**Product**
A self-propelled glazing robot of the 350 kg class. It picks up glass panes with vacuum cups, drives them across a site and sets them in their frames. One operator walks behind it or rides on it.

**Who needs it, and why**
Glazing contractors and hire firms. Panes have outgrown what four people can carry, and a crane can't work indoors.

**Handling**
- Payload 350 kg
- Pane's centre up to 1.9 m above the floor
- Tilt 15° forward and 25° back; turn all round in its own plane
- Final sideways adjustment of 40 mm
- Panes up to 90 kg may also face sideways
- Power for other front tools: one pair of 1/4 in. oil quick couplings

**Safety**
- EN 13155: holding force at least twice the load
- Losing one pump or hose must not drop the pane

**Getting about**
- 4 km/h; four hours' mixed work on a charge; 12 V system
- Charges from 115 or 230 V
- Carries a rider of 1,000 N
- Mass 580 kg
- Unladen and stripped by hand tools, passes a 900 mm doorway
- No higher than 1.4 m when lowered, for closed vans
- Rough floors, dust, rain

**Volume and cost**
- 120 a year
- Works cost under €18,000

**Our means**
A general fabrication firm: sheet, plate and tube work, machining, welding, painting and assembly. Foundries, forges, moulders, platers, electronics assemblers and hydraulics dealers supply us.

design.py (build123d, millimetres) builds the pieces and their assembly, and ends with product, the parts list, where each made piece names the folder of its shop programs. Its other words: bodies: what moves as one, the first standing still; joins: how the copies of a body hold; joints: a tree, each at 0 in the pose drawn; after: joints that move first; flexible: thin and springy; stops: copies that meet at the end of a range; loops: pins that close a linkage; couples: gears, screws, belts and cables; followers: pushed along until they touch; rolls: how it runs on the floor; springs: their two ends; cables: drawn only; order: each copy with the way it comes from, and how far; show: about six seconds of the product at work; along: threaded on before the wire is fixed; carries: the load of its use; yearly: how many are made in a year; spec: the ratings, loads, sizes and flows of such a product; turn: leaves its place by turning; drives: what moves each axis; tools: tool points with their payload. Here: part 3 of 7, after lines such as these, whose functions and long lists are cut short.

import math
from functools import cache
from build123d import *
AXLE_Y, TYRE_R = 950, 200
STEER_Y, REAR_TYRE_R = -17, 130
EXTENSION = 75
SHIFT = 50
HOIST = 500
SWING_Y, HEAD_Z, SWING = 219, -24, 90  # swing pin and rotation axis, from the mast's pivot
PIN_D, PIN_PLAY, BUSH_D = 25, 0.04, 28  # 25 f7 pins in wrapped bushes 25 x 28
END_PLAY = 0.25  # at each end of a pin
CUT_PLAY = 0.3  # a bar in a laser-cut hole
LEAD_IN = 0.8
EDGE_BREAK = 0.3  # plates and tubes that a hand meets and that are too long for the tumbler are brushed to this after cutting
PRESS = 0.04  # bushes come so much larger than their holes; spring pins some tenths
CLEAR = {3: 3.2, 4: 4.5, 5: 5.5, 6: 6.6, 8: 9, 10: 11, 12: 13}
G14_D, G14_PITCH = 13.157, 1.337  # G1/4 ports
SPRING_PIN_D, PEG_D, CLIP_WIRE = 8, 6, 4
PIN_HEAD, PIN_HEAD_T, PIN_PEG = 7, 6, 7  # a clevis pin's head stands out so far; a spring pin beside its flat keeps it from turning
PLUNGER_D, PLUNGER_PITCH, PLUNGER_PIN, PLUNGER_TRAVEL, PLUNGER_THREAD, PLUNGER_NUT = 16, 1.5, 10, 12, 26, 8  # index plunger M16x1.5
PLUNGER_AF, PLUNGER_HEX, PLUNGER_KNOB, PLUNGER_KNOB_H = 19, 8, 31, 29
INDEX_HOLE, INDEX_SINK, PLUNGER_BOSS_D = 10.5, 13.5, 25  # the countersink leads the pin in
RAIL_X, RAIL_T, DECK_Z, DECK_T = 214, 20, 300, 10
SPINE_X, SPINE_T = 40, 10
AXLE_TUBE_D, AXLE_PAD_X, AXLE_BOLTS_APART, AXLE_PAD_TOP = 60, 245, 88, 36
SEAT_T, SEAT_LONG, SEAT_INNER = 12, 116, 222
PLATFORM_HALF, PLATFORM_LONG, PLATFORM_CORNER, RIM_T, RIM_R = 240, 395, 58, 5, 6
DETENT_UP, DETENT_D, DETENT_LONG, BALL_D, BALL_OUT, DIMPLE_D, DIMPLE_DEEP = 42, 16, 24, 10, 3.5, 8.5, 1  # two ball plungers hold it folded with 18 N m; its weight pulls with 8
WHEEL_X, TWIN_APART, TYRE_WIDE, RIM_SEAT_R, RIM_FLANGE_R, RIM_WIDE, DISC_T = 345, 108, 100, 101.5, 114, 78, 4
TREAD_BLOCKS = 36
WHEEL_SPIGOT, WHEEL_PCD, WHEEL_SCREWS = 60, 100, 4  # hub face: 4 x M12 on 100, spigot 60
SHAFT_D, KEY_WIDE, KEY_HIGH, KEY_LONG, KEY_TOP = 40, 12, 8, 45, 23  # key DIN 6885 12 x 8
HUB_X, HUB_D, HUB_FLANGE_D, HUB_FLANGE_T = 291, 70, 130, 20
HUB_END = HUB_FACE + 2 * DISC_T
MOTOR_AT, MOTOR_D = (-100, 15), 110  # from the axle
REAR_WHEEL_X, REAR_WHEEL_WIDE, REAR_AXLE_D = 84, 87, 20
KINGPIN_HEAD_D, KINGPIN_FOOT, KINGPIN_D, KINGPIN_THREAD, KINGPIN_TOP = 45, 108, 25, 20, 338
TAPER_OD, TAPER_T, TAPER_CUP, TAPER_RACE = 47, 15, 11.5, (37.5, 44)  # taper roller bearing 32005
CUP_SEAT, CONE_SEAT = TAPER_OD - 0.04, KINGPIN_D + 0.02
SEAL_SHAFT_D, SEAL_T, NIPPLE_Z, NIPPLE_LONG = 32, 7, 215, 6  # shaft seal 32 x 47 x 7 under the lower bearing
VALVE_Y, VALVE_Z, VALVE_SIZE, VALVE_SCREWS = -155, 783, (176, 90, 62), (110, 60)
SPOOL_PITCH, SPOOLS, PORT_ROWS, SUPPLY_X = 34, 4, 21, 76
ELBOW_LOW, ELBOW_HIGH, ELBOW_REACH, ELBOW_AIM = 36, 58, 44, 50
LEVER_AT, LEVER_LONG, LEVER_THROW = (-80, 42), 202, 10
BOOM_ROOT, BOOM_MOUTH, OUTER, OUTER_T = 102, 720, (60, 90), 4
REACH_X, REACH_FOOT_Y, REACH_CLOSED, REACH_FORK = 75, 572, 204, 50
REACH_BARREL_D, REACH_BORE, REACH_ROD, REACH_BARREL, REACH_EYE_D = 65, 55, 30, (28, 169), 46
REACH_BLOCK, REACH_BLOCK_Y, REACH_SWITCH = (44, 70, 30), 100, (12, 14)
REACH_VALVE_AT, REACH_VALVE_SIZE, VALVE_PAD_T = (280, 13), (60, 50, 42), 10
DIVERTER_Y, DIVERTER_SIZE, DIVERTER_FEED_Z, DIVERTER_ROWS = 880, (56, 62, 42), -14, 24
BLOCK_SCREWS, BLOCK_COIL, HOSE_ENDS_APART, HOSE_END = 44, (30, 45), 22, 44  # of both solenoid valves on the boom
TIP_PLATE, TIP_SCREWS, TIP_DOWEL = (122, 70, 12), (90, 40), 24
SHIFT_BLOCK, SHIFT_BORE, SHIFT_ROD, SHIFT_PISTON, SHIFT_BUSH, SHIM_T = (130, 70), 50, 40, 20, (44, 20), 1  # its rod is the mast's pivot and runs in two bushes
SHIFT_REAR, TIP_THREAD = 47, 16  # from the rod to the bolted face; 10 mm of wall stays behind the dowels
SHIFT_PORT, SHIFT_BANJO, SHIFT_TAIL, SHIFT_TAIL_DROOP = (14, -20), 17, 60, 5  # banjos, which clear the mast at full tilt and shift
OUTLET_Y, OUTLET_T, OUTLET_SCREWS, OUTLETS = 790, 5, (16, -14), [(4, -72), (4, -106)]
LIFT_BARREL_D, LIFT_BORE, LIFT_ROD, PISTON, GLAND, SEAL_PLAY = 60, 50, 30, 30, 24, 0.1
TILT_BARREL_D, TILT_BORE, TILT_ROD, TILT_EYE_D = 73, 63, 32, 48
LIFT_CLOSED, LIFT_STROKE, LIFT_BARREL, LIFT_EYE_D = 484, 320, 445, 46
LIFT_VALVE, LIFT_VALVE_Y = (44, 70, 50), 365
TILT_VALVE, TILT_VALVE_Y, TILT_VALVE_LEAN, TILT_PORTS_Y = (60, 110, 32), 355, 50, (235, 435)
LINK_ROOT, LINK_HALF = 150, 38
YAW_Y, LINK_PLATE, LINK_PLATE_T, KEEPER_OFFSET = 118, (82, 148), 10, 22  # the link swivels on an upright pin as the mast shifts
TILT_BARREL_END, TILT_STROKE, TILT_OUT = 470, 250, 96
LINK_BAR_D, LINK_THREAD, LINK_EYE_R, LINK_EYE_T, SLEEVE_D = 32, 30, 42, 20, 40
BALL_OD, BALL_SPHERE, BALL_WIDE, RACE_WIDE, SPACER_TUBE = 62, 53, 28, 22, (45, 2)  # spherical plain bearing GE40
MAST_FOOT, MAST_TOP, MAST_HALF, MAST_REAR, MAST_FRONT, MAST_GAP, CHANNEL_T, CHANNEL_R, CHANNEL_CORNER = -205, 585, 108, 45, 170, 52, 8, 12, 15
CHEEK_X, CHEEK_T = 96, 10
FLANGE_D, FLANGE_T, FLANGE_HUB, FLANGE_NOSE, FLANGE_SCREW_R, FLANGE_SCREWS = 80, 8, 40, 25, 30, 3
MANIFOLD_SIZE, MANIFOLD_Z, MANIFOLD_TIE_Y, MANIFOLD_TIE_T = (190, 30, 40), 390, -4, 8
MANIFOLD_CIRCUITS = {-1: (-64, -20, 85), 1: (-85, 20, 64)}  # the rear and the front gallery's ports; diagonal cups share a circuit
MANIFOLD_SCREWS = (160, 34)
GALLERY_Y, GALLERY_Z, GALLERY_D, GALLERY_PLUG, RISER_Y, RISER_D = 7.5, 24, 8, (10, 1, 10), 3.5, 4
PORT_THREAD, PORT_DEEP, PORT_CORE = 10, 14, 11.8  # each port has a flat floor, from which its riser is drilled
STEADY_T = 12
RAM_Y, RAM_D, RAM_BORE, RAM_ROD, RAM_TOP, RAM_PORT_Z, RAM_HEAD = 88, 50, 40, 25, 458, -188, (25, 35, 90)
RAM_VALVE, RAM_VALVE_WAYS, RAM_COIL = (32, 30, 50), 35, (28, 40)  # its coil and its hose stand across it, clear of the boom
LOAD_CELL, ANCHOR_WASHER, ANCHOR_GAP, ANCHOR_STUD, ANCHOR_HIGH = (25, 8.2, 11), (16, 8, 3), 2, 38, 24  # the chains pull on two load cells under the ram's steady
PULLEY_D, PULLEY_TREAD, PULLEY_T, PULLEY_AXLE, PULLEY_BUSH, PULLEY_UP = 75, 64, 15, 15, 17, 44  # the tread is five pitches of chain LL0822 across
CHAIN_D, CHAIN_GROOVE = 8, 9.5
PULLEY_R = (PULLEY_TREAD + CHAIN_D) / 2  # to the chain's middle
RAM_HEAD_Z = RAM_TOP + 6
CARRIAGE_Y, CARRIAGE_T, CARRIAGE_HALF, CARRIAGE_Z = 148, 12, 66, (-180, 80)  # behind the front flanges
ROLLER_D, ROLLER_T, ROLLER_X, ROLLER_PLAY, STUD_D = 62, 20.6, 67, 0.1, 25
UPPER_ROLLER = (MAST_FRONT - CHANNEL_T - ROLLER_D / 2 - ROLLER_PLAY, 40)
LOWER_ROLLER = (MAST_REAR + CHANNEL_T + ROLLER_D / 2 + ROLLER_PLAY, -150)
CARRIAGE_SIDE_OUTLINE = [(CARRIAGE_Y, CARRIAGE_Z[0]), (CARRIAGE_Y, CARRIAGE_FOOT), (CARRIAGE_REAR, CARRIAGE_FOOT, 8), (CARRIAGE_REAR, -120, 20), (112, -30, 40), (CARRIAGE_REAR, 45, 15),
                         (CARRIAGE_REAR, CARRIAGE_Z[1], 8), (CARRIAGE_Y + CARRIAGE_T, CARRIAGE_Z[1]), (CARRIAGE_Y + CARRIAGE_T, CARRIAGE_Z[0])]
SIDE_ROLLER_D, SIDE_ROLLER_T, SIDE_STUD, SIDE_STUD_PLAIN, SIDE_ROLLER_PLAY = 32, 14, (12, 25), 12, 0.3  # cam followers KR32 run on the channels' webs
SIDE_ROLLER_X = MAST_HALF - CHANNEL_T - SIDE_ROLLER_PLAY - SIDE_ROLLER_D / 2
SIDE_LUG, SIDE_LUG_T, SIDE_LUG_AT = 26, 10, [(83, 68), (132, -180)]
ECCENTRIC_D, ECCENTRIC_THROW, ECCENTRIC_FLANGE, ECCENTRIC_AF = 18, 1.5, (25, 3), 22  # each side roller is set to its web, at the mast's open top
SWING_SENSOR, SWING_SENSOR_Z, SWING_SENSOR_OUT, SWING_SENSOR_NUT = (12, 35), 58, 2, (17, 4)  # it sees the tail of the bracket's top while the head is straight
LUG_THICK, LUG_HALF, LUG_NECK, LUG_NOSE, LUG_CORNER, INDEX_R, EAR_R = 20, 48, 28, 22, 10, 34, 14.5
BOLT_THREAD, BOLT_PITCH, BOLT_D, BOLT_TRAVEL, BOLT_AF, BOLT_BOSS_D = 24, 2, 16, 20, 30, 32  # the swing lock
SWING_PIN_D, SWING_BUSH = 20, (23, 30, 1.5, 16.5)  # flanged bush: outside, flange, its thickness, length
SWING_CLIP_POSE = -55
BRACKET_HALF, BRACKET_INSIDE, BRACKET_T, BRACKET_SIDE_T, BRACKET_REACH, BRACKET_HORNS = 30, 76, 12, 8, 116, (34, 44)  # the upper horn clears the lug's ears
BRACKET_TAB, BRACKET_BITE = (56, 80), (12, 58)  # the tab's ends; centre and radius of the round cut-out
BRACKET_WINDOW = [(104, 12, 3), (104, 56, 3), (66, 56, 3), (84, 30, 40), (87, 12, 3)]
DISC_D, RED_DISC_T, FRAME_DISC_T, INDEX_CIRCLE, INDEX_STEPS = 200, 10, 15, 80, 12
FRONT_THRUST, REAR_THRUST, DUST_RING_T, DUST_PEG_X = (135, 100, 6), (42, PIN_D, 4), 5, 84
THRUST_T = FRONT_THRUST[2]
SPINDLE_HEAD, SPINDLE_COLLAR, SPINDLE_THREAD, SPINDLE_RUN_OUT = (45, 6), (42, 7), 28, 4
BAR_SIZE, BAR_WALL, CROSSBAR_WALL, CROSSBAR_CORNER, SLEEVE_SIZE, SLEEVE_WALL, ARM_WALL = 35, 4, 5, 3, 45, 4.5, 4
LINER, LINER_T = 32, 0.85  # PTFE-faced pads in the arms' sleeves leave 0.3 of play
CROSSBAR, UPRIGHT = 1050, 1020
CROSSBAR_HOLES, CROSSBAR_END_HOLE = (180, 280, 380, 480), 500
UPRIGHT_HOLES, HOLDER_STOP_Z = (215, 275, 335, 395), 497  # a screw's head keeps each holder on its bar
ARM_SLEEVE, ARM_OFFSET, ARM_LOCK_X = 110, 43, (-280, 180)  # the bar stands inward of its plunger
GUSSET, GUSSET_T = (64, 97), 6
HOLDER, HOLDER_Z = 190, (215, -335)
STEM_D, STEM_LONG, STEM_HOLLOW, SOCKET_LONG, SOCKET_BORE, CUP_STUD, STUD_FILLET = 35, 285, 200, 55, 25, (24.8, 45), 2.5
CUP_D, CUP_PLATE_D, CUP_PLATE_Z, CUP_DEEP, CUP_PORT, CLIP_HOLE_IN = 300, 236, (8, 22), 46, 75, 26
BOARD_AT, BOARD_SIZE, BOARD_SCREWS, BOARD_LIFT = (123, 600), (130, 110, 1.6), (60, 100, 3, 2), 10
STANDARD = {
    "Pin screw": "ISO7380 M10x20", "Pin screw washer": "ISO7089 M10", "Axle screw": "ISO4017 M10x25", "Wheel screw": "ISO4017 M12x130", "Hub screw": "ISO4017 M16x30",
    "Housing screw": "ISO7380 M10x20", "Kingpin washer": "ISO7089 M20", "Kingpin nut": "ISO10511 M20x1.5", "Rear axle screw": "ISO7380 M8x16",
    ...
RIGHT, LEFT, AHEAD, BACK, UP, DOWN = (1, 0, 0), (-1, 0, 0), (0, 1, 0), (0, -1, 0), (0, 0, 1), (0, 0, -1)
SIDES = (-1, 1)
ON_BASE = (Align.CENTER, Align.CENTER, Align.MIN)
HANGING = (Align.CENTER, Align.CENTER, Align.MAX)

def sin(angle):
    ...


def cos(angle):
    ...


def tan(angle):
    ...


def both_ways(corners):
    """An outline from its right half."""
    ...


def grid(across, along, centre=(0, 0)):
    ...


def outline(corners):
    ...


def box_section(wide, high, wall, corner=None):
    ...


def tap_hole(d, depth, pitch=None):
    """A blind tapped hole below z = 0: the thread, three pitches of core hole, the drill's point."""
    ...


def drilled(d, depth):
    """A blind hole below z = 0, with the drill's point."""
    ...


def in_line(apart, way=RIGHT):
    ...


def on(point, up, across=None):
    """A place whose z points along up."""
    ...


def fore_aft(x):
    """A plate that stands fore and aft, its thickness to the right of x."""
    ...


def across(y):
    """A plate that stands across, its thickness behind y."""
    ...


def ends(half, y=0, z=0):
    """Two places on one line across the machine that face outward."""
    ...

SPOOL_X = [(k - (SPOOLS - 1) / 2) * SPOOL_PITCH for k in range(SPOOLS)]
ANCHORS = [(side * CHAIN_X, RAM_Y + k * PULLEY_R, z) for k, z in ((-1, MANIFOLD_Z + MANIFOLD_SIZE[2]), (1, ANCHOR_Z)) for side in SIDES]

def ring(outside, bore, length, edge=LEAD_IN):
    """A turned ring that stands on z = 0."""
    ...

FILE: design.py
def make_manifold_tie():
    with BuildPart() as tie:
        Box(2 * CHEEK_X, MANIFOLD_SIZE[2] + STEADY_T, MANIFOLD_TIE_T, align=(Align.CENTER, Align.MIN, Align.MIN))
        with Locations(*[(side * MANIFOLD_SCREWS[0] / 2, MANIFOLD_SCREWS[1]) for side in SIDES]):
            Hole(5 / 2)
    return tie.part


def make_ram_steady():
    rear = MANIFOLD_TIE_Y + MANIFOLD_TIE_T
    with BuildPart() as steady:  # holds the ram upright and anchors both chains
        with BuildSketch():
            add(outline(both_ways([(MAST_GAP, rear), (MAST_GAP, RAM_Y - 26, 8), (RAM_D / 2 + 5, RAM_Y - 12), (RAM_D / 2 + 5, RAM_Y + 12, 2)])))
            with Locations((0, RAM_Y)):
                Circle((RAM_D + 0.6) / 2, mode=Mode.SUBTRACT)
        extrude(amount=STEADY_T)
        with Locations(*[(x, y) for x, y, _ in ANCHORS[:2]]):
            Hole(CLEAR[8] / 2)
    return steady.part

def make_manifold():
    long, thick, high = MANIFOLD_SIZE
    with BuildPart() as block:
        Box(long, thick, high, align=ON_BASE)
        for way, ports in MANIFOLD_CIRCUITS.items():  # each gallery is drilled from both ends and plugged
            with Locations(*ends(long / 2, way * GALLERY_Y, GALLERY_Z)):
                Hole(GALLERY_D / 2)
                add(tap_hole(GALLERY_PLUG[0], GALLERY_PLUG[2], GALLERY_PLUG[1]), mode=Mode.SUBTRACT)
            with Locations(*[on((x, 0, 0), DOWN) for x in ports]):
                CounterBoreHole(PORT_CORE / 2, G14_D / 2, PORT_THREAD, PORT_DEEP)
            with Locations(*[(x, way * RISER_Y, GALLERY_Z) for x in ports]):
                Cylinder(RISER_D / 2, GALLERY_Z, align=HANGING, mode=Mode.SUBTRACT)
                Cone(RISER_D / 2, 0, RISER_D / 2 / tan(59), align=ON_BASE, mode=Mode.SUBTRACT)
        with Locations(*[on((side * MANIFOLD_SCREWS[0] / 2, 0, MANIFOLD_SCREWS[1]), BACK) for side in SIDES]):
            Hole(CLEAR[5] / 2)
    return block.part


def make_ram_head():
    with BuildPart() as head:
        Box(*RAM_HEAD, align=ON_BASE)
        with Locations(on((0, 0, 0), DOWN)):
            add(tap_hole(16, 20), mode=Mode.SUBTRACT)
        with Locations((0, 0, RAM_HEAD[2])):
            add(tap_hole(8, 14), mode=Mode.SUBTRACT)
        with Locations(on((0, 0, PULLEY_UP), RIGHT)):
            Hole(PULLEY_AXLE / 2)
    return head.part


def make_pulley():
    with BuildPart() as pulley:
        add(ring(PULLEY_D, PULLEY_BUSH, PULLEY_T))
        with BuildSketch(Plane.XZ):
            with Locations((PULLEY_TREAD / 2, PULLEY_T / 2)):
                Rectangle(CHAIN_D, CHAIN_GROOVE, align=(Align.MIN, Align.CENTER))
        revolve(axis=Axis.Z, mode=Mode.SUBTRACT)
    return pulley.part


# ================================================================ carriage and swing bracket
def make_carriage_plate():
    with BuildPart() as plate:
        Box(2 * (CARRIAGE_HALF - CARRIAGE_T), CARRIAGE_Z[1] - CARRIAGE_Z[0], CARRIAGE_T, align=(Align.CENTER, Align.MIN, Align.MIN))
        with Locations((0, SWING_SENSOR_Z - CARRIAGE_Z[0])):
            Hole(SWING_SENSOR[0] / 2)
    return plate.part


def make_carriage_side():
    with BuildPart() as plate:
        extrude(outline(CARRIAGE_SIDE_OUTLINE), amount=CARRIAGE_T)
        with Locations(UPPER_ROLLER, LOWER_ROLLER):
            Hole((STUD_D + CUT_PLAY) / 2)
    return plate.part


def make_roller_stud():
    with BuildPart() as stud:
        Cylinder((STUD_D - PIN_PLAY) / 2, ROLLER_X + ROLLER_T - CARRIAGE_HALF + CARRIAGE_T, align=HANGING)
        chamfer(stud.edges().filter_by(GeomType.CIRCLE), LEAD_IN)
        add(tap_hole(8, 19), mode=Mode.SUBTRACT)
    return stud.part


def make_side_lug():
    root, half = CARRIAGE_HALF - SIDE_ROLLER_X, SIDE_LUG / 2
    with BuildPart() as lug:
        extrude(outline([(root, -half), (half, -half, half - 1), (half, half, half - 1), (root, half)]), amount=-SIDE_LUG_T)
        Hole(ECCENTRIC_D / 2)
    return lug.part


def make_eccentric():
    d, thick = ECCENTRIC_FLANGE
    with BuildPart() as bush:  # shorter than the lug is thick, so that the stud's nut clamps it by its flange
        Cylinder(d / 2, thick, align=HANGING)
        Cylinder((ECCENTRIC_D - PIN_PLAY) / 2, SIDE_LUG_T - 0.3, align=ON_BASE)
        chamfer(bush.edges().group_by(Axis.Z)[-1], 0.5)
        Box(d, ECCENTRIC_AF, 2 * SIDE_LUG_T, mode=Mode.INTERSECT)
        with Locations((ECCENTRIC_THROW, 0)):
            Hole(SIDE_STUD[0] / 2)
    return bush.part


def make_anchor_plate():
    with BuildPart() as plate:
        with BuildSketch():
            add(outline(both_ways([(CARRIAGE_HALF - CARRIAGE_T, RAM_Y + PULLEY_R - 10), (CARRIAGE_HALF - CARRIAGE_T, CARRIAGE_Y)])))
            with Locations((0, RAM_Y)):
                Circle(RAM_D / 2 + 2, mode=Mode.SUBTRACT)
        extrude(amount=STEADY_T)
        with Locations(*[(x, y) for x, y, _ in ANCHORS[2:]]):
            Hole(CLEAR[8] / 2)
    return plate.part


def lug_outline():
    root = CARRIAGE_Y + CARRIAGE_T - SWING_Y
    return outline(both_ways([(LUG_HALF, root), (LUG_HALF, -BRACKET_HALF), (LUG_NECK, -BRACKET_HALF, 4), (LUG_NECK, LUG_NOSE, LUG_CORNER)]))  # the bracket stops on its shoulders


def make_lower_lug():
    with BuildPart() as lug:
        extrude(lug_outline(), amount=LUG_THICK)
        Hole(SWING_BUSH[0] / 2)
    return lug.part


def make_upper_lug():
    with BuildPart() as lug:
        with BuildSketch():
            add(lug_outline())
            SlotCenterToCenter(2 * INDEX_R, 2 * EAR_R)
        extrude(amount=LUG_THICK)
        Hole(SWING_BUSH[0] / 2)
        with PolarLocations(INDEX_R, 3, 180, 180, endpoint=True):
            Hole((BOLT_D + 0.25) / 2)
    return lug.part


def bracket_plate(rear):
    """Top and bottom plate of the swing bracket, notched for the sides' tabs."""
    with BuildSketch() as sketch:
        add(outline(both_ways([(BRACKET_HALF, rear, BRACKET_HALF - 1), (BRACKET_HALF, BRACKET_REACH)])))
        with Locations(*[(side * BRACKET_HALF, sum(BRACKET_TAB) / 2) for side in SIDES]):
            Rectangle(2 * BRACKET_SIDE_T, BRACKET_TAB[1] - BRACKET_TAB[0] + CUT_PLAY, mode=Mode.SUBTRACT)
    return sketch.sketch


def make_bracket_top():
    with BuildPart() as plate:
        extrude(bracket_plate(-INDEX_R - 20), amount=BRACKET_T)
        Hole(SWING_PIN_D / 2)
        with Locations((0, -INDEX_R)):  # tapped together with its boss
            Hole(BOLT_THREAD / 2)
    return plate.part


def make_bracket_bottom():
    with BuildPart() as plate:
        extrude(bracket_plate(-BRACKET_HALF), amount=BRACKET_T)
        Hole(SWING_PIN_D / 2)
        with PolarLocations(SWING_PIN_D / 2 + PIN_PEG, 1, SWING_CLIP_POSE + 90):
            Hole(PEG_D / 2)
    return plate.part


def make_bracket_side():
    with BuildPart() as plate:
        with BuildSketch():
            add(outline([(BRACKET_HORNS[0], 0), (BRACKET_REACH, 0), (BRACKET_REACH, BRACKET_INSIDE), (BRACKET_TAB[1], BRACKET_INSIDE), (BRACKET_TAB[1], BRACKET_INSIDE + BRACKET_T),
                         (BRACKET_TAB[0], BRACKET_INSIDE + BRACKET_T), (BRACKET_TAB[0], BRACKET_INSIDE), (BRACKET_HORNS[0], BRACKET_INSIDE)]))
            add(outline(BRACKET_WINDOW), mode=Mode.SUBTRACT)
            mirror(about=Plane.XZ)
            with Locations((BRACKET_BITE[0], 0)):
                Circle(BRACKET_BITE[1], mode=Mode.SUBTRACT)
            Rectangle(BRACKET_HORNS[1], BRACKET_INSIDE, align=Align.MIN, mode=Mode.SUBTRACT)
        extrude(amount=BRACKET_SIDE_T)
    return plate.part


def make_index_disc():
    with BuildPart() as disc:
        Cylinder(DISC_D / 2, RED_DISC_T, align=ON_BASE)
        Hole(BUSH_D / 2)
        with PolarLocations(INDEX_CIRCLE, INDEX_STEPS):
            Hole(INDEX_HOLE / 2)
    return disc.part


def make_swing_boss():
    return ring(BOLT_BOSS_D, BOLT_THREAD, PLUNGER_THREAD - BRACKET_T, 0)


DISC_BOSS_H, SLEEVE_BOSS_H = PLUNGER_THREAD + PLUNGER_TRAVEL + 1 - FRAME_DISC_T - THRUST_T - RED_DISC_T, PLUNGER_THREAD - PLUNGER_NUT  # the disc's pin ends 1 short of the bracket


def make_disc_boss():
    return ring(PLUNGER_BOSS_D, PLUNGER_D, DISC_BOSS_H, 0)


def make_sleeve_boss():
    return ring(PLUNGER_BOSS_D, PLUNGER_D, SLEEVE_BOSS_H, 0)


# ================================================================ cup frame
def make_thrust_disc():
    with BuildPart() as disc:  # centres the large needle bearing and keeps the dust off it
        add(ring(DISC_D, FRONT_THRUST[0] + 0.5, DUST_RING_T, 0))
        with Locations((0, INDEX_CIRCLE)):
            Hole((PLUNGER_D + 0.5) / 2)
        with Locations(*in_line(2 * DUST_PEG_X)):
            Hole(PEG_D / 2)
    return disc.part


def make_frame_disc():
    with BuildPart() as disc:
        Cylinder(DISC_D / 2, FRAME_DISC_T, align=ON_BASE)
        Hole(PIN_D / 2)
        Hole((SPINDLE_HEAD[0] + 1) / 2, SPINDLE_HEAD[1] + 0.5)  # the spindle's head lies under the crossbar
        with Locations((0, INDEX_CIRCLE)):  # tapped together with its boss
            Hole(PLUNGER_D / 2)
        with Locations(*in_line(2 * DUST_PEG_X)):
            Hole(PEG_D / 2)
    return disc.part


SPINDLE_SEAT = SPINDLE_HEAD[1] + 0.5
COLLAR_Z = FRAME_DISC_T + THRUST_T + RED_DISC_T + REAR_THRUST[2]  # from the frame disc's front


def make_spindle():
    shank = COLLAR_Z + SPINDLE_COLLAR[1] - SPINDLE_RUN_OUT - SPINDLE_SEAT
    with BuildPart() as spindle:  # M20x1.5 at its free end; the lock nut takes the play out of both bearings
        Cylinder(SPINDLE_HEAD[0] / 2, SPINDLE_HEAD[1], align=HANGING)
        Cylinder((PIN_D - PIN_PLAY) / 2, shank, align=ON_BASE)
        chamfer(spindle.edges().group_by(Axis.Z)[0] + spindle.edges().group_by(Axis.Z)[-1], LEAD_IN)
        Cylinder(20 / 2, shank + SPINDLE_RUN_OUT + SPINDLE_THREAD, align=ON_BASE)
        chamfer(spindle.edges().group_by(Axis.Z)[-1], 1.5)
    return spindle.part


def make_spindle_washer():
    return ring(SPINDLE_COLLAR[0], PIN_D + 0.25, SPINDLE_COLLAR[1], 0.5)  # backs the small bearing's thin race


CROSSBAR_INDEX = [on((side * x, 0, -BAR_SIZE / 2), DOWN) for side in SIDES for x in CROSSBAR_HOLES]
CROSSBAR_RIMS = [*[on((side * CROSSBAR_END_HOLE, face * BAR_SIZE / 2, 0), (0, face, 0)) for side in SIDES for face in SIDES],
                 *[Pos(side * x, 0, BAR_SIZE / 2) for side in SIDES for x in CROSSBAR_HOLES]]  # the end holes, and the index holes' far sides
UPRIGHT_INDEX = [on((0, -BAR_SIZE / 2, side * z), BACK) for side in SIDES for z in UPRIGHT_HOLES]
HOLDER_STOPS = [on((0, BAR_SIZE / 2, side * HOLDER_STOP_Z), AHEAD) for side in SIDES]


def make_crossbar():
    with BuildPart() as bar:  # drawn tube with small corners, so that the arms' pads bear far apart
        extrude(Plane.YZ * box_section(BAR_SIZE, BAR_SIZE, CROSSBAR_WALL, CROSSBAR_CORNER), amount=CROSSBAR / 2, both=True)
        chamfer(bar.faces().filter_by(Axis.X).edges(), EDGE_BREAK)
        with Locations(*CROSSBAR_INDEX):
            CounterSinkHole(INDEX_HOLE / 2, INDEX_SINK / 2, counter_sink_angle=90)
        with Locations(*CROSSBAR_RIMS):
            CounterSinkHole(INDEX_HOLE / 2, INDEX_HOLE / 2 + EDGE_BREAK, CROSSBAR_WALL + 1, counter_sink_angle=90)
    return bar.part


def make_upright():
    with BuildPart() as bar:
        extrude(box_section(BAR_SIZE, BAR_SIZE, BAR_WALL), amount=UPRIGHT / 2, both=True)
        chamfer(bar.faces().filter_by(Axis.Z).edges(), EDGE_BREAK)
        with Locations(*UPRIGHT_INDEX):
            CounterSinkHole(INDEX_HOLE / 2, INDEX_SINK / 2, counter_sink_angle=90)
        with Locations(*HOLDER_STOPS):
            Hole(8 / 2, BAR_WALL)
    return bar.part


ARM_SLEEVE_MIDDLE = ARM_OFFSET + SLEEVE_SIZE / 2 - ARM_SLEEVE / 2


def make_arm_sleeve():
    with BuildPart() as sleeve:  # along z; the origin is on its plunger's axis
        extrude(Plane.XY.offset(ARM_SLEEVE_MIDDLE) * box_section(SLEEVE_SIZE, SLEEVE_SIZE, ARM_WALL), amount=ARM_SLEEVE / 2, both=True)
        with Locations(across(0)):
            Hole(INDEX_HOLE / 2)
    return sleeve.part


def make_arm_liner():
    return block(LINER, LINER, LINER_T, 1)


def make_holder_sleeve():
    with BuildPart() as sleeve:
        extrude(box_section(SLEEVE_SIZE, SLEEVE_SIZE, SLEEVE_WALL), amount=HOLDER / 2, both=True)
        with Locations(across(-SLEEVE_SIZE / 2)):
            Hole(INDEX_HOLE / 2, SLEEVE_WALL)
    return sleeve.part


def make_arm_gusset():
    wide, high = GUSSET
    with BuildPart() as gusset:
        extrude(outline([(0, -high - SLEEVE_SIZE / 2), (0, high + SLEEVE_SIZE / 2), (-5, high + SLEEVE_SIZE / 2), (-wide, SLEEVE_SIZE / 2), (-wide, -SLEEVE_SIZE / 2), (-5, -high - SLEEVE_SIZE / 2)]), amount=GUSSET_T)
    return gusset.part


def make_cup_socket():
    with BuildPart() as socket:
        Cylinder(STEM_D / 2, SOCKET_LONG, align=HANGING)
        Hole(SOCKET_BORE / 2)
        chamfer(socket.edges().group_by(Axis.Z)[-1].sort_by(SortBy.RADIUS)[0], STUD_FILLET)
        with Locations(on((0, 0, -CLIP_HOLE_IN), AHEAD)):
            Hole((CLIP_WIRE + 0.5) / 2)
    return socket.part


def make_cup_stem():
    with BuildPart() as stem:  # heat-treated bar, drilled hollow; a cup's stud at one end and a socket at the other
        Cylinder(STEM_D / 2, STEM_LONG, align=ON_BASE)
        Cylinder(CUP_STUD[0] / 2, CUP_STUD[1], align=HANGING)
        fillet(stem.edges().filter_by(GeomType.CIRCLE).filter_by_position(Axis.Z, -0.1, 0.1).sort_by(SortBy.RADIUS)[0], STUD_FILLET)
        with Locations((0, 0, STEM_LONG)):
            add(drilled(SOCKET_BORE, STEM_HOLLOW), mode=Mode.SUBTRACT)
        chamfer(stem.edges().group_by(Axis.Z)[0] + stem.edges().group_by(Axis.Z)[-1], LEAD_IN)
        with Locations(*[on((0, 0, z - CLIP_HOLE_IN), AHEAD) for z in (0, STEM_LONG)]):
            Hole((CLIP_WIRE + 0.5) / 2)
    return stem.part


# ================================================================ standard parts
HEX_AF = {3: 5.5, 4: 7, 5: 8, 6: 10, 8: 13, 10: 16, 12: 18, 16: 24, 20: 30}
HEAD_D = {"ISO4762": {4: 7, 5: 8.5, 6: 10, 8: 13, 10: 16}, "ISO7380": {4: 7.6, 5: 9.5, 6: 10.5, 8: 14, 10: 17.5}, "ISO7045": {3: 5.6}}
WASHERS = {"ISO7089 M5": (10, 5.3, 1), "ISO7089 M10": (20, 10.5, 2), "ISO7089 M20": (37, 21, 3)}
BOLT_HEAD, LOCK_NUT = {6: 4, 8: 5.3, 10: 6.4, 12: 7.5, 16: 10}, {4: 5, 6: 7, 8: 9.2, 20: 24}


def hex_face(af):
    with BuildSketch() as sketch:
        RegularPolygon(af / 2, 6, major_radius=False)
    return sketch.sketch


def hexagon(af, high):
    with BuildPart() as part:
        extrude(hex_face(af), amount=high)
    return part.part


@cache
def standard(name):
    """A screw, nut or washer from the table of standard parts."""
    kind, size = STANDARD[name].split(" M")
    d, long = (float(v) for v in (*size.split("x"), 0)[:2])
    with BuildPart() as part:
        if kind == "ISO7089":
            add(ring(*WASHERS[STANDARD[name]], 0))
        elif kind == "ISO10511":
            add(hexagon(HEX_AF[d], 0.75 * LOCK_NUT[d]))
            Cylinder(0.47 * HEX_AF[d], LOCK_NUT[d], align=ON_BASE)
            Hole(d / 2)
        else:
            Cylinder(d / 2, long, align=HANGING)
            chamfer(part.edges().group_by(Axis.Z)[0], min(0.6, 0.12 * d))
            if kind == "ISO4017":
                add(hexagon(HEX_AF[d], BOLT_HEAD[d]))
            elif kind == "ISO4026":
                extrude(hex_face(d / 2), amount=-0.6 * d, mode=Mode.SUBTRACT)
            elif kind == "ISO10642":
                Cone(d / 2, 1.12 * d, 0.62 * d, align=HANGING)
                extrude(hex_face(0.62 * d), amount=-0.4 * d, mode=Mode.SUBTRACT)
            else:
                high = {"ISO4762": 1, "ISO7380": 0.55, "ISO7045": 0.8}[kind] * d
                Cylinder(HEAD_D[kind][d] / 2, high, align=ON_BASE)
                fillet(part.edges().group_by(Axis.Z)[-1], (0.85 if kind == "ISO7380" else 0.12) * high)
                extrude(Plane.XY.offset(high) * hex_face((0.8 if kind == "ISO4762" else 0.62) * d), amount=-0.55 * high, mode=Mode.SUBTRACT)
    return part.part


def wrapped_bush(bore, outside, length):
    return ring(outside + PRESS, bore + 0.02, length, 0.25)


def flanged_bush(bore, outside, flange, wall, length):
    with BuildPart() as bush:
        Cylinder((outside + PRESS) / 2, length - wall, align=HANGING)
        chamfer(bush.edges().group_by(Axis.Z)[0], 0.3)
        Cylinder(flange / 2, wall, align=ON_BASE)
        Hole((bore + 0.05) / 2)
    return bush.part


def spring_pin(length, d=SPRING_PIN_D):
    with BuildPart() as part:
        Cylinder((d + PRESS) / 2, length, align=HANGING)
        chamfer(part.edges().filter_by(GeomType.CIRCLE), 0.6)
        Hole(0.3 * d)
        Box(0.7, d, length, align=(Align.CENTER, Align.MAX, Align.MAX), mode=Mode.SUBTRACT)
    return part.part


def r_clip(long, pin_d, wire=CLIP_WIRE):
    """The pin runs along z, the straight leg along x."""
    grip, loop, turn, y = (pin_d + wire) / 2 + 0.05, 2.4 * wire, 2 * wire, 3.2 * wire
    x = math.sqrt((grip + turn) ** 2 - y ** 2)
    back = -x - math.sqrt((turn + loop) ** 2 - (y - loop) ** 2)
    f, g, tip = loop / (loop + turn), grip / (grip + turn), long + back - loop - wire / 2
    with BuildPart() as clip:
        with BuildLine():
            Line((tip, 0), (back, 0))
            a = TangentArc((back, 0), (back - f * (x + back), loop + f * (y - loop)), tangent=(-1, 0))
            b = TangentArc(a @ 1, (-g * x, g * y), tangent=a % 1)
            c = TangentArc(b @ 1, (g * x, g * y), tangent=b % 1)
            TangentArc(c @ 1, (x + 0.77 * turn, y - 0.64 * turn), tangent=c % 1)
        with BuildSketch(Plane((tip, 0, 0), z_dir=LEFT)):
            Circle(wire / 2)
        sweep()
    return clip.part


def turned(corners):
    """A solid of revolution about z from its half section."""
    with BuildPart() as part:
        revolve(Plane.XZ * outline(corners), Axis.Z)
    return part.part


def block(wide, long, high, corner=3, edge=0):
    with BuildPart() as part:
        with BuildSketch():
            RectangleRounded(wide, long, corner)
        extrude(amount=high)
        if edge:
            fillet(part.edges().group_by(Axis.Z)[-1], edge)
    return part.part


def make_key():
    with BuildPart() as key:
        with BuildSketch():
            SlotOverall(KEY_LONG, KEY_WIDE)
        extrude(amount=KEY_HIGH)
    return key.part


def make_bearing_cup():
    return turned([(TAPER_RACE[0] / 2, 0), (TAPER_OD / 2, 0, 0.6), (TAPER_OD / 2, TAPER_CUP), (TAPER_RACE[1] / 2, TAPER_CUP)])


def make_bearing_cone():  # inner ring and rollers as one
    bore, (small, large) = KINGPIN_D / 2, (d / 2 - 0.04 for d in TAPER_RACE)
    return turned([(bore, 0), (bore + 2, 0), (bore + 2, 2), (small + (large - small) * 2 / TAPER_CUP, 2), (large, TAPER_CUP), (bore + 5, TAPER_T - 2), (bore + 5, TAPER_T), (bore, TAPER_T, 0.6)])


def plunger_body(d, af, pin_d):
    with BuildPart() as body:
        Cylinder(d / 2, PLUNGER_THREAD, align=HANGING)
        chamfer(body.edges().group_by(Axis.Z)[0], 0.9)
        add(hexagon(af, PLUNGER_HEX))
        Hole(pin_d / 2 + 0.03)
    return body.part


def make_plunger_body():
    return plunger_body(PLUNGER_D, PLUNGER_AF, PLUNGER_PIN)


def make_swing_lock():
    return plunger_body(BOLT_THREAD, BOLT_AF, BOLT_D)


def plunger_pin(d, travel, knob):
    tip, r = -PLUNGER_THREAD - travel, d / 2 - 0.02
    return turned([(0, tip), (r - 1, tip), (r, tip + 1.5), (r, PLUNGER_HEX), *[(x, PLUNGER_HEX + z, *more) for x, z, *more in knob]])


def make_plunger_pin():
    r = PLUNGER_KNOB / 2
    return plunger_pin(PLUNGER_PIN, PLUNGER_TRAVEL, [(9, 0), (9, 20, 2), (r, 20, 2), (r, PLUNGER_KNOB_H, 5), (0, PLUNGER_KNOB_H)])


def make_swing_lock_pin():
    with BuildPart() as part:
        add(plunger_pin(BOLT_D, BOLT_TRAVEL, [(11, 0), (11, 3), (5, 3), (5, 22), (0, 22)]))
        with Locations((0, 0, PLUNGER_HEX + 3), Pos(0, 0, PLUNGER_HEX + 11) * Rot(0, 0, 20)):
            add(hexagon(16, 8))
    return part.part


BALL_Z = PLATFORM_HALF - RIM_T - RAIL_X - RAIL_T - BALL_D / 2  # as drawn, the platform's rim holds the ball in
BALL_TRAVEL = [-0.5, BALL_OUT - BALL_D / 2 - BALL_Z]


def make_detent():
    lip = math.sqrt((BALL_D / 2) ** 2 - (BALL_D / 2 - BALL_OUT) ** 2)
    floor, room = BALL_Z + BALL_TRAVEL[0] - BALL_D / 2, BALL_D / 2 + 0.05
    with BuildPart() as body:  # its spring is left off
        add(turned([(0, -DETENT_LONG), (DETENT_D / 2, -DETENT_LONG), (DETENT_D / 2, -1), (DETENT_D / 2 - 1, 0), (lip, 0), (room, -0.8), (room, floor), (0, floor)]))
        with Locations((0, 0, -DETENT_LONG)):
            Box(2, DETENT_D, 6, mode=Mode.SUBTRACT)
    return body.part


def make_detent_ball():
    with BuildPart() as ball:
        Sphere(BALL_D / 2)
    return ball.part


def make_side_stud():
    d, long = SIDE_STUD
    with BuildPart() as stud:  # the origin is the face that lies on the lug
        Cylinder((d - PIN_PLAY) / 2, SIDE_STUD_PLAIN, align=HANGING)
        with Locations((0, 0, -SIDE_STUD_PLAIN)):
            Cylinder(d / 2, long - SIDE_STUD_PLAIN, align=HANGING)
        add(turned([(0, 0), (12, 0), (12, 2), (9, 2), (9, SIDE_ROLLER_T - 1), (12, SIDE_ROLLER_T - 1), (12, SIDE_ROLLER_T + 1), (0, SIDE_ROLLER_T + 1)]))
    return stud.part


def make_side_roller():
    low, high = 0.6, SIDE_ROLLER_T + 0.6
    return turned([(12.1, low), (SIDE_ROLLER_D / 2, low, 0.6), (SIDE_ROLLER_D / 2, high, 0.6), (12.1, high), (12.1, SIDE_ROLLER_T - 1.05), (9.02, SIDE_ROLLER_T - 1.05), (9.02, 2.05), (12.1, 2.05)])


def make_link_ball():
    with BuildPart() as ball:
        Sphere(BALL_SPHERE / 2 - 0.04)
        Box(BALL_OD, BALL_OD, BALL_WIDE, mode=Mode.INTERSECT)
        Hole(SLEEVE_D / 2)
    return ball.part


def make_link_bush():
    with BuildPart() as race:
        Cylinder((BALL_OD + PRESS) / 2, RACE_WIDE)
        chamfer(race.edges().filter_by(GeomType.CIRCLE), LEAD_IN)
        Sphere(BALL_SPHERE / 2, mode=Mode.SUBTRACT)
    return race.part


def make_kingpin_seal():
    return turned([(SEAL_SHAFT_D / 2, 0), (CUP_SEAT / 2 + PRESS / 2, 0), (CUP_SEAT / 2 + PRESS / 2, SEAL_T), (CUP_SEAT / 2 - 2, SEAL_T), (CUP_SEAT / 2 - 2, 2), (SEAL_SHAFT_D / 2 + 2, 2),
                   (SEAL_SHAFT_D / 2 + 2, SEAL_T - 1), (SEAL_SHAFT_D / 2, SEAL_T - 1)])


def make_grease_nipple():
    with BuildPart() as nipple:
        add(hexagon(7, 3))
        Cylinder(6 / 2, NIPPLE_LONG, align=HANGING)
        Hole(1)
    return nipple.part


def make_standoff():
    with BuildPart() as standoff:
        add(hexagon(HEX_AF[3], BOARD_LIFT))
        Hole(3 / 2)
    return standoff.part


# ================================================================ bought: wheels and transaxle
def make_rim():
    half, seat, well = RIM_WIDE / 2, RIM_SEAT_R, RIM_SEAT_R - 12
    outside = [(RIM_FLANGE_R, half + 3), (RIM_FLANGE_R, half), (seat, half), (seat, 22), (well, 14)]
    inside = [(well - 2.5, 15), (seat - 2.5, 23.5), (seat - 2.5, half + 3, 3)]
    with BuildPart() as rim:
        add(turned([*outside, (well, 0), (WHEEL_SPIGOT / 2, 0), (WHEEL_SPIGOT / 2, DISC_T / 2), (well - 2.5, DISC_T / 2, 5), *inside]))
        mirror(about=Plane.XY)
        with PolarLocations(WHEEL_PCD / 2, WHEEL_SCREWS, 45):
            Hole(CLEAR[12] / 2)
        with PolarLocations(well - 16, WHEEL_SCREWS):
            Hole(6)
    return rim.part


def tyre(radius, wide, seat, flange, between, crown):
    """A foam-filled tyre that sits between its rim's flanges."""
    right = [(seat, between / 2), (flange, between / 2), ((flange + radius) / 2, wide / 2 + 1.5, 45), (radius - crown, wide / 2 - 4, 9), (radius, wide / 6, 60)]
    return turned([*right, *[(r, -z, *more) for r, z, *more in reversed(right)]])


def make_tyre():
    with BuildPart() as part:
        add(tyre(TYRE_R, TYRE_WIDE, RIM_SEAT_R, RIM_FLANGE_R, RIM_WIDE, 7))
        with Locations(*[(0, 0, z) for z in (-28, -11, 7, 24)]):  # four grooves, and blocks between them
            add(ring(2 * TYRE_R + 2, 2 * TYRE_R - 14, 4, 0), mode=Mode.SUBTRACT)
        for z, deep, long, wide, phase in ((42, 38, 9, 22, 0), (-42, 38, 9, 22, 0.5), (17.5, 10, 4, 15, 0.5), (-17.5, 10, 4, 15, 0), (0, 10, 4, 16, 0.25)):
            with Locations(*[Rot(0, 0, 360 * (k + phase) / TREAD_BLOCKS) * Pos(TYRE_R, 0, z) for k in range(TREAD_BLOCKS)]):
                Box(deep, long, wide, mode=Mode.SUBTRACT)
    return part.part


def make_rear_rim():
    with BuildPart() as rim:  # with its two ball bearings
        add(turned([(REAR_AXLE_D / 2, 0), (REAR_AXLE_D / 2, REAR_WHEEL_WIDE / 2), (14, REAR_WHEEL_WIDE / 2), (14, REAR_WHEEL_WIDE / 2 - 1), (24, REAR_WHEEL_WIDE / 2 - 1), (24, 28), (16, 26), (16, 2),
                    (47, 2), (47, 30), (61, 30), (61, 27.5), (50, 27.5), (50, 0)]))
        mirror(about=Plane.XY)
    return rim.part


def make_rear_tyre():
    with BuildPart() as part:
        add(tyre(REAR_TYRE_R, REAR_WHEEL_WIDE - 4, 50, 61, 55, 8))
        with Locations(*[(0, 0, z) for z in (-21, -8, 5, 18)]):
            add(ring(2 * REAR_TYRE_R + 2, 2 * REAR_TYRE_R - 10, 3, 0), mode=Mode.SUBTRACT)
    return part.part


AXLE = Pos(0, AXLE_Y, TYRE_R)
AXLE_END, AXLE_JOURNAL, AXLE_STUB = HUB_X - 8, 45, 120
AXLE_PAD_Z = AXLE_PAD_TOP - SEAT_T


def make_transaxle():
    with BuildPart() as axle:
        with BuildSketch(Plane.YZ):
            Circle(65)
            with Locations(MOTOR_AT):
                Circle(MOTOR_D / 2 + 2)
        extrude(amount=45, both=True)
        with Locations(fore_aft(0)):
            Cylinder(AXLE_TUBE_D / 2, 2 * AXLE_END)
        with Locations(on((45, *MOTOR_AT), RIGHT)):
            Cylinder(MOTOR_D / 2, 145, align=ON_BASE)
            Cylinder(MOTOR_D / 2 - 10, 180, align=ON_BASE)  # the spring brake
        with Locations(*[(side * AXLE_PAD_X, 0, AXLE_PAD_Z) for side in SIDES]):
            add(block(40, SEAT_LONG, SEAT_T))
        with Locations(*grid(2 * AXLE_PAD_X, AXLE_BOLTS_APART)):
            Hole(CLEAR[10] / 2)
        with Locations(*ends(AXLE_END)):
            Hole((AXLE_JOURNAL + SEAL_PLAY) / 2, AXLE_STUB)
    return axle.part


KEY_SEAT = on((KEY_TOP - KEY_HIGH, 0, (HUB_END - HUB_X) / 2), RIGHT, UP)  # on a half shaft


def make_half_shaft():
    end = HUB_END - HUB_X - 0.5
    with BuildPart() as shaft:  # the origin is the shoulder for the hub
        Cylinder(AXLE_JOURNAL / 2, HUB_X - AXLE_END + AXLE_STUB - 0.1, align=HANGING)
        Cylinder((SHAFT_D - PIN_PLAY / 2) / 2, end, align=ON_BASE)
        chamfer(shaft.edges().group_by(Axis.Z)[-1], LEAD_IN)
        add(KEY_SEAT * make_key(), mode=Mode.SUBTRACT)
        with Locations((0, 0, end)):
            Hole(16 / 2, 32)
    return shaft.part


# ================================================================ bought: cylinders and valve, drawn along y
def along(y0, y1, d):
    """A round bar along y."""
    return on((0, y0, 0), AHEAD) * turned([(0, 0), (d / 2, 0), (d / 2, y1 - y0), (0, y1 - y0)])


def hose_tail(long):
    """A union nut and a crimped ferrule."""
    with BuildPart() as tail:
        add(hexagon(17, 14))
        Cylinder(5, long, align=ON_BASE)
        with Locations((0, 0, long)):
            Cylinder(8, 26, align=HANGING)
    return tail.part


def barrel_bore(end, stroke, bore, rod):
    """The oil room and the rod's guide in a barrel that ends at this y."""
    return along(end - GLAND - stroke - PISTON, end - GLAND, bore) + along(end - GLAND, end, rod + SEAL_PLAY)


def piston_rod(piston, bore, rod):
    return along(piston - PISTON, piston, bore - SEAL_PLAY) + along(piston, 0, rod)


LIFT_PORTS = [on((side * 11, LIFT_VALVE_Y + LIFT_VALVE[1] / 2, LIFT_BARREL_D / 2 + 34), AHEAD) for side in SIDES]


def make_lift_barrel():
    with BuildPart() as barrel:
        add(along(PIN_D * 0.6, LIFT_BARREL, LIFT_BARREL_D))
        with Locations(fore_aft(0)):
            Cylinder(LIFT_EYE_D / 2, 2 * SPINE_X - 2)
            Hole((PIN_D + SEAL_PLAY) / 2)
        with Locations((0, LIFT_VALVE_Y, LIFT_BARREL_D / 2 - 4)):  # the load-holding valve
            add(block(*LIFT_VALVE[:2], LIFT_VALVE[2] + 4))
        with Locations(*LIFT_PORTS):
            add(hose_tail(44))
        add(barrel_bore(LIFT_BARREL, LIFT_STROKE, LIFT_BORE, LIFT_ROD), mode=Mode.SUBTRACT)
    return barrel.part

def make_lift_rod():
    with BuildPart() as rod:  # the origin is its eye
        add(piston_rod(LIFT_BARREL - GLAND - LIFT_STROKE - LIFT_CLOSED, LIFT_BORE, LIFT_ROD))
        with Locations(fore_aft(0)):
            Cylinder(LIFT_EYE_D / 2, OUTER[0] - 2)
            Hole((PIN_D + SEAL_PLAY) / 2)
    return rod.part


TILT_BOSS, TILT_EYE_H = 7, 2 * (LINK_HALF - LINK_PLATE_T - END_PLAY)
TILT_BOSSES = [Pos(0, y, TILT_BARREL_D / 2 + TILT_BOSS) for y in TILT_PORTS_Y]


def make_tilt_barrel():
    base = LINK_PLATE[1] + 3
    with BuildPart() as barrel:
        add(along(base, TILT_BARREL_END, TILT_BARREL_D))
        with Locations((0, YAW_Y)):
            Cylinder(TILT_EYE_D / 2, TILT_EYE_H)
            Box(TILT_EYE_D - 8, base - YAW_Y, TILT_EYE_H - 4, align=(Align.CENTER, Align.MIN, Align.CENTER))
            Hole((PIN_D + SEAL_PLAY) / 2)
        with Locations(*TILT_BOSSES):
            Cylinder(11, TILT_BOSS + 4, align=HANGING)
            Hole(G14_D / 2, TILT_BOSS + 2)
        add(barrel_bore(TILT_BARREL_END, TILT_STROKE, TILT_BORE, TILT_ROD), mode=Mode.SUBTRACT)
    return barrel.part


def make_tilt_rod():
    with BuildPart() as rod:  # the origin is the shoulder of its M20 end
        add(piston_rod(-GLAND - TILT_STROKE, TILT_BORE, TILT_ROD))
        add(along(0, LINK_THREAD, 20))
    return rod.part


TILT_BLOCK = Pos(0, TILT_VALVE_Y, 0) * Rot(0, -TILT_VALVE_LEAN, 0) * Pos(0, 0, TILT_BARREL_D / 2)
TILT_SENSOR, SENSOR_LONG = TILT_BLOCK * on((20, -TILT_VALVE[1] / 2, 10), BACK), 36
TILT_PORTS = [TILT_BLOCK * on((-TILT_VALVE[0] / 2 - 11, y, TILT_VALVE[2] / 2), (-sin(25), -cos(25), 0), UP) for y in (30, -25)]


def make_tilt_valve():
    with BuildPart() as valve:  # the double load-holding valve, with its pipes to both ends of the barrel
        with Locations(TILT_BLOCK):
            add(block(*TILT_VALVE))
            with Locations(*[on((0, side * TILT_VALVE[1] / 2, TILT_VALVE[2] / 2), (0, side, 0)) for side in SIDES]):
                add(hexagon(24, 8))
            with Locations(*[(x, 0, TILT_VALVE[2]) for x, _ in in_line(TILT_VALVE[0] / 2)]):  # its unused fixing holes
                Hole(CLEAR[8] / 2, TILT_VALVE[2])
        for port in TILT_PORTS:
            with Locations(port):
                Box(20, 26, 20)
                add(hose_tail(52))
        with Locations(*TILT_BOSSES):  # banjo bolts
            Cylinder(G14_D / 2, TILT_BOSS + 1, align=HANGING)
            Cylinder(11, 19, align=ON_BASE)
            with Locations((0, 0, 19)):
                add(hexagon(19, 8))
        with Locations((0, 0, TILT_BARREL_D / 2 + 16)):
            add(along(*TILT_PORTS_Y, 12))
            add(along(TILT_PORTS_Y[0] + 22, TILT_PORTS_Y[0] + 44, 20))
            add(along(TILT_PORTS_Y[1] - 44, TILT_PORTS_Y[1] - 22, 20))
        with Locations(TILT_SENSOR):  # pressure transducer
            Cylinder(9, SENSOR_LONG, align=ON_BASE)
    return valve.part


SHIFT_BANJOS = [Pos(side * SHIFT_PORT[0], SHIFT_PORT[1], -(SHIFT_BLOCK[1] + SHIFT_BANJO) / 2) for side in SIDES]
SHIFT_PORTS = [banjo * Rot(SHIFT_TAIL_DROOP, 0, 0) * on((0, 0, 0), BACK) for banjo in SHIFT_BANJOS]


def make_shift_block():
    half = SHIFT_BLOCK[1] / 2
    with BuildPart() as body:
        extrude(Plane.YZ * outline([(-SHIFT_REAR, -half), (half, -half, half - 2), (half, half, half - 2), (-SHIFT_REAR, half)]), amount=SHIFT_BLOCK[0] / 2, both=True)
        with Locations(*SHIFT_BANJOS):
            Cylinder(SHIFT_BANJO / 2 + 1, SHIFT_BANJO)
        with Locations(*SHIFT_PORTS):
            add(hose_tail(SHIFT_TAIL))
        with Locations(fore_aft(0)):
            Hole((SHIFT_ROD + SEAL_PLAY) / 2)
            Cylinder(SHIFT_BORE / 2, SHIFT + SHIFT_PISTON, mode=Mode.SUBTRACT)
            Cylinder(SHIFT_BUSH[0] / 2, SHIFT + SHIFT_PISTON + 2 * SHIFT_BUSH[1], mode=Mode.SUBTRACT)
        with Locations(*[across(-SHIFT_REAR) * Pos(*at) for at in in_line(TIP_SCREWS[0])]):
            add(drilled(SPRING_PIN_D, TIP_DOWEL - TIP_PLATE[2] + 1), mode=Mode.SUBTRACT)
        with Locations(*[across(-SHIFT_REAR) * Pos(*at) for at in grid(*TIP_SCREWS)]):
            Hole(10 / 2, TIP_THREAD)
    return body.part


SHIFT_END = CHEEK_X - SHIM_T


def make_shift_rod():
    with BuildPart() as rod:
        Cylinder(SHIFT_ROD / 2, 2 * SHIFT_END)
        Cylinder((SHIFT_BORE - SEAL_PLAY) / 2, SHIFT_PISTON)
        with Locations((0, 0, SHIFT_END), (0, 0, -SHIFT_END)):
            Hole(FLANGE_NOSE / 2, 10)
            Hole(10 / 2, 32)
    return rod.part


REACH_BLOCK_AT = on((REACH_BARREL_D / 2, REACH_BLOCK_Y, 0), RIGHT, UP)
REACH_PORTS = [on(((REACH_BARREL_D + REACH_BLOCK[2]) / 2, REACH_BLOCK_Y - REACH_BLOCK[1] / 2, z), BACK) for z, _ in in_line(HOSE_ENDS_APART)]
REACH_SWITCHES = [Pos(0, REACH_BARREL[1] - GLAND - PISTON / 2 - out, REACH_BARREL_D / 2) for out in (EXTENSION, 0)]


def make_reach_barrel():
    with BuildPart() as barrel:  # the origin is its eye
        add(along(*REACH_BARREL, REACH_BARREL_D))
        Cylinder(REACH_EYE_D / 2, REACH_FORK - 2)
        Box(REACH_EYE_D - 8, REACH_BARREL[0], REACH_FORK - 6, align=(Align.CENTER, Align.MIN, Align.CENTER))
        Hole((PIN_D + SEAL_PLAY) / 2)
        with Locations(REACH_BLOCK_AT * Pos(0, 0, -4)):  # the load-holding valve
            add(block(*REACH_BLOCK[:2], REACH_BLOCK[2] + 4))
        with Locations(*REACH_PORTS):
            add(hose_tail(HOSE_END))
        with Locations(*REACH_SWITCHES):
            Cylinder(REACH_SWITCH[0] / 2, 2 * REACH_SWITCH[1])
        add(barrel_bore(REACH_BARREL[1], EXTENSION, REACH_BORE, REACH_ROD), mode=Mode.SUBTRACT)
    return barrel.part


def make_reach_rod():
    with BuildPart() as rod:  # the origin is its eye
        add(piston_rod(REACH_BARREL[1] - GLAND - EXTENSION - REACH_CLOSED, REACH_BORE, REACH_ROD))
        Cylinder(REACH_EYE_D / 2, REACH_FORK - 2)
        Hole((PIN_D + SEAL_PLAY) / 2)
    return rod.part


def solenoid_valve(size, coil, straight, swept=()):
    """A block with its coil, its straight hose ends and its swept ones."""
    with BuildPart() as valve:
        add(block(*size))
        with Locations(coil):
            Cylinder(BLOCK_COIL[0] / 2, BLOCK_COIL[1], align=ON_BASE)
        with Locations(*straight):
            add(hose_tail(HOSE_END))
        for port, high in swept:
            add(port * elbow(high))
        with Locations(*in_line(BLOCK_SCREWS)):
            Hole(CLEAR[6] / 2)
    return valve.part


REACH_VALVE_PORTS = [on((way * REACH_VALVE_SIZE[0] / 2, y, REACH_VALVE_SIZE[2] / 2), (way, 0, 0), UP) for way in SIDES for y, _ in in_line(HOSE_ENDS_APART)]  # two behind, two in front
REACH_VALVE_COIL = on((BLOCK_COIL[0] / 2 + 2 - REACH_VALVE_SIZE[0] / 2, -REACH_VALVE_SIZE[1] / 2, REACH_VALVE_SIZE[2] / 2), BACK)  # both coils lie close to the boom, out of harm's way
DIVERTER_COIL = on((-DIVERTER_SIZE[0] / 2, 0, DIVERTER_SIZE[2] / 2), LEFT)
DIVERTER_LEVELS = [DIVERTER_SIZE[2] / 2 + z for z, _ in in_line(HOSE_ENDS_APART)]
DIVERTER_FEEDS = [on((DIVERTER_SIZE[0] / 2, DIVERTER_FEED_Z, z), RIGHT) for z in DIVERTER_LEVELS]
DIVERTER_SHIFTS, DIVERTER_OUTLETS = [[on((way * DIVERTER_ROWS / 2, -DIVERTER_SIZE[1] / 2, z), BACK, UP) for z in DIVERTER_LEVELS] for way in (1, -1)]


def make_reach_valve():
    return solenoid_valve(REACH_VALVE_SIZE, REACH_VALVE_COIL, REACH_VALVE_PORTS)


def make_diverter():
    return solenoid_valve(DIVERTER_SIZE, DIVERTER_COIL, DIVERTER_FEEDS + DIVERTER_SHIFTS, zip(DIVERTER_OUTLETS, (ELBOW_LOW, ELBOW_HIGH)))


RAM_PORT = on((0, -RAM_D / 2, RAM_PORT_Z), BACK)
RAM_PISTON_Z = RAM_TOP - GLAND - HOIST / 2


def make_ram_barrel():
    room = [(0, MAST_FOOT + 30), (RAM_BORE / 2 - 2, MAST_FOOT + 30), (RAM_BORE / 2 - 2, RAM_PISTON_Z - PISTON), (RAM_BORE / 2, RAM_PISTON_Z - PISTON), (RAM_BORE / 2, RAM_TOP - GLAND), (0, RAM_TOP - GLAND)]
    with BuildPart() as barrel:
        add(turned([(0, MAST_FOOT), (RAM_D / 2, MAST_FOOT, 1), (RAM_D / 2, RAM_TOP, 1), (0, RAM_TOP)]))
        with Locations(RAM_PORT):
            Hole(G14_D / 2, 12)
        add(turned(room), mode=Mode.SUBTRACT)
        with Locations((0, 0, RAM_TOP)):
            Hole((RAM_ROD + SEAL_PLAY) / 2, GLAND)
        with Locations((0, 0, MAST_FOOT)):
            Hole(12 / 2, 21)
    return barrel.part


RAM_VALVE_COIL, RAM_VALVE_HOSE = on((-RAM_VALVE[0] / 2, 0, RAM_VALVE_WAYS), LEFT), on((0, -RAM_VALVE[1] / 2, RAM_VALVE_WAYS), BACK)


def make_ram_valve():
    with BuildPart() as valve:  # shut without current, so that the load hangs on no hose or spool
        add(block(*RAM_VALVE))
        Cylinder(G14_D / 2, 10, align=HANGING)
        with Locations(RAM_VALVE_COIL):
            Cylinder(RAM_COIL[0] / 2, RAM_COIL[1], align=ON_BASE)
        with Locations(RAM_VALVE_HOSE):
            Hole(G14_D / 2, 12)
    return valve.part


def make_burst_valve():
    with BuildPart() as valve:
        add(hose_tail(44))
        Cylinder(G14_D / 2, 10, align=HANGING)
    return valve.part


def make_ram_rod():
    piston = (RAM_BORE - SEAL_PLAY) / 2
    return turned([(0, RAM_PISTON_Z - PISTON), (piston, RAM_PISTON_Z - PISTON), (piston, RAM_PISTON_Z), (RAM_ROD / 2, RAM_PISTON_Z), (RAM_ROD / 2, RAM_HEAD_Z), (16 / 2, RAM_HEAD_Z), (16 / 2, RAM_HEAD_Z + 16), (0, RAM_HEAD_Z + 16)])


def make_chain_anchor():
    with BuildPart() as anchor:
        add(block(10, 14, ANCHOR_HIGH, 1))
        Cylinder(8 / 2, ANCHOR_STUD, align=HANGING)
        with Locations(on((0, 0, 17), RIGHT)):
            Hole(2.2)
    return anchor.part


def make_load_cell():
    return ring(*LOAD_CELL, 0.5)


def make_anchor_washer():
    return ring(*ANCHOR_WASHER, 0)  # keeps a slack chain's anchor up, and lets no nut clamp the load cell


LEVER_EYE, LEVER_D, LEVER_KNOB, LEVER_THREAD = 18, 8, (22, 58), 14


def make_valve():
    wide, long, high = VALVE_SIZE
    with BuildPart() as valve:
        add(block(*VALVE_SIZE, 6, 4))
        with Locations(*ends(wide / 2, 0, high / 2)):  # plugs, and the relief valve
            add(hexagon(22, 7))
        with Locations(on((-SUPPLY_X + 2, -long / 2, high / 2), BACK)):
            add(hexagon(22, 30))
        for x in SPOOL_X:
            with Locations(on((x, long / 2, LEVER_AT[1] - 12), AHEAD)):  # the centring spring's cap
                Cylinder(14, 36, align=ON_BASE)
            with Locations((x, -long / 2, LEVER_AT[1] - 26)):
                Box(SPOOL_PITCH - 4, -LEVER_AT[0] - long / 2 + 16, 44, align=(Align.CENTER, Align.MAX, Align.MIN))
            with Locations((x, *LEVER_AT)):
                Cylinder(LEVER_EYE / 2 + 0.1, LEVER_D + 2.2, rotation=(0, 90, 0), mode=Mode.SUBTRACT)
                with Locations(*[Rot(k * LEVER_THROW, 0, 0) for k in (-1, 0, 1)]):  # the gate that limits the lever
                    Box(LEVER_D + 2.2, LEVER_D + 0.1, 30, align=ON_BASE, mode=Mode.SUBTRACT)
        with GridLocations(*VALVE_SCREWS, 2, 2):
            Hole(8 / 2, 20)
        with Locations(*LOW_PORTS, *HIGH_PORTS):
            Hole(G14_D / 2, 12)
    return valve.part


def make_valve_lever():
    with BuildPart() as lever:
        Cylinder(LEVER_EYE / 2, LEVER_D + 2, rotation=(0, 90, 0))
        Cylinder(LEVER_D / 2, LEVER_LONG - LEVER_KNOB[1] + LEVER_THREAD, align=ON_BASE)
    return lever.part


def make_lever_knob():
    d, long = LEVER_KNOB
    foot, floor = LEVER_LONG - long, LEVER_LONG - long + LEVER_THREAD + 2
    return turned([(0, floor), (LEVER_D / 2, floor), (LEVER_D / 2, foot), (d / 2 - 4, foot, 2), (d / 2, LEVER_LONG, 4), (0, LEVER_LONG)])


def elbow(high):
    """A swept hose end that stands on its port and points along y."""
    with BuildPart() as part:
        with BuildLine():
            FilletPolyline((0, 0, 0), (0, 0, high), (0, ELBOW_REACH, high), radius=16)
        with BuildSketch():
            Circle(4.5)
        sweep()
        add(hexagon(17, 17))
        Cylinder(G14_D / 2, 10, align=HANGING)
        with Locations((0, 0, high)):
            add(along(ELBOW_REACH - 24, ELBOW_REACH, 16))
    return part.part


def port(x, y):
    return Pos(x, y, VALVE_SIZE[2]) * Rot(0, 0, -math.copysign(ELBOW_AIM, x))


LOW_PORTS = [port(x, PORT_ROWS) for x in SPOOL_X] + [port(side * SUPPLY_X, 0) for side in SIDES]
HIGH_PORTS = [port(x, -PORT_ROWS) for x in (SPOOL_X[0], SPOOL_X[1], SPOOL_X[3])]  # the ram is single-acting


def make_oil_outlet():
    with BuildPart() as outlet:
        add(hexagon(22, 12))
        add(turned([(0, -OUTLET_T - 12), (7, -OUTLET_T - 12), (7, 12), (12, 12), (12, 46, 1.5), (7, 46), (7, 30), (0, 30)]))
    return outlet.part


def make_oil_nipple():
    with BuildPart() as nipple:
        add(hexagon(22, 12))
        add(turned([(0, -OUTLET_T - 12), (7, -OUTLET_T - 12), (7, 24), (5.5, 26), (5.5, 36, 1), (0, 36)]))
    return nipple.part
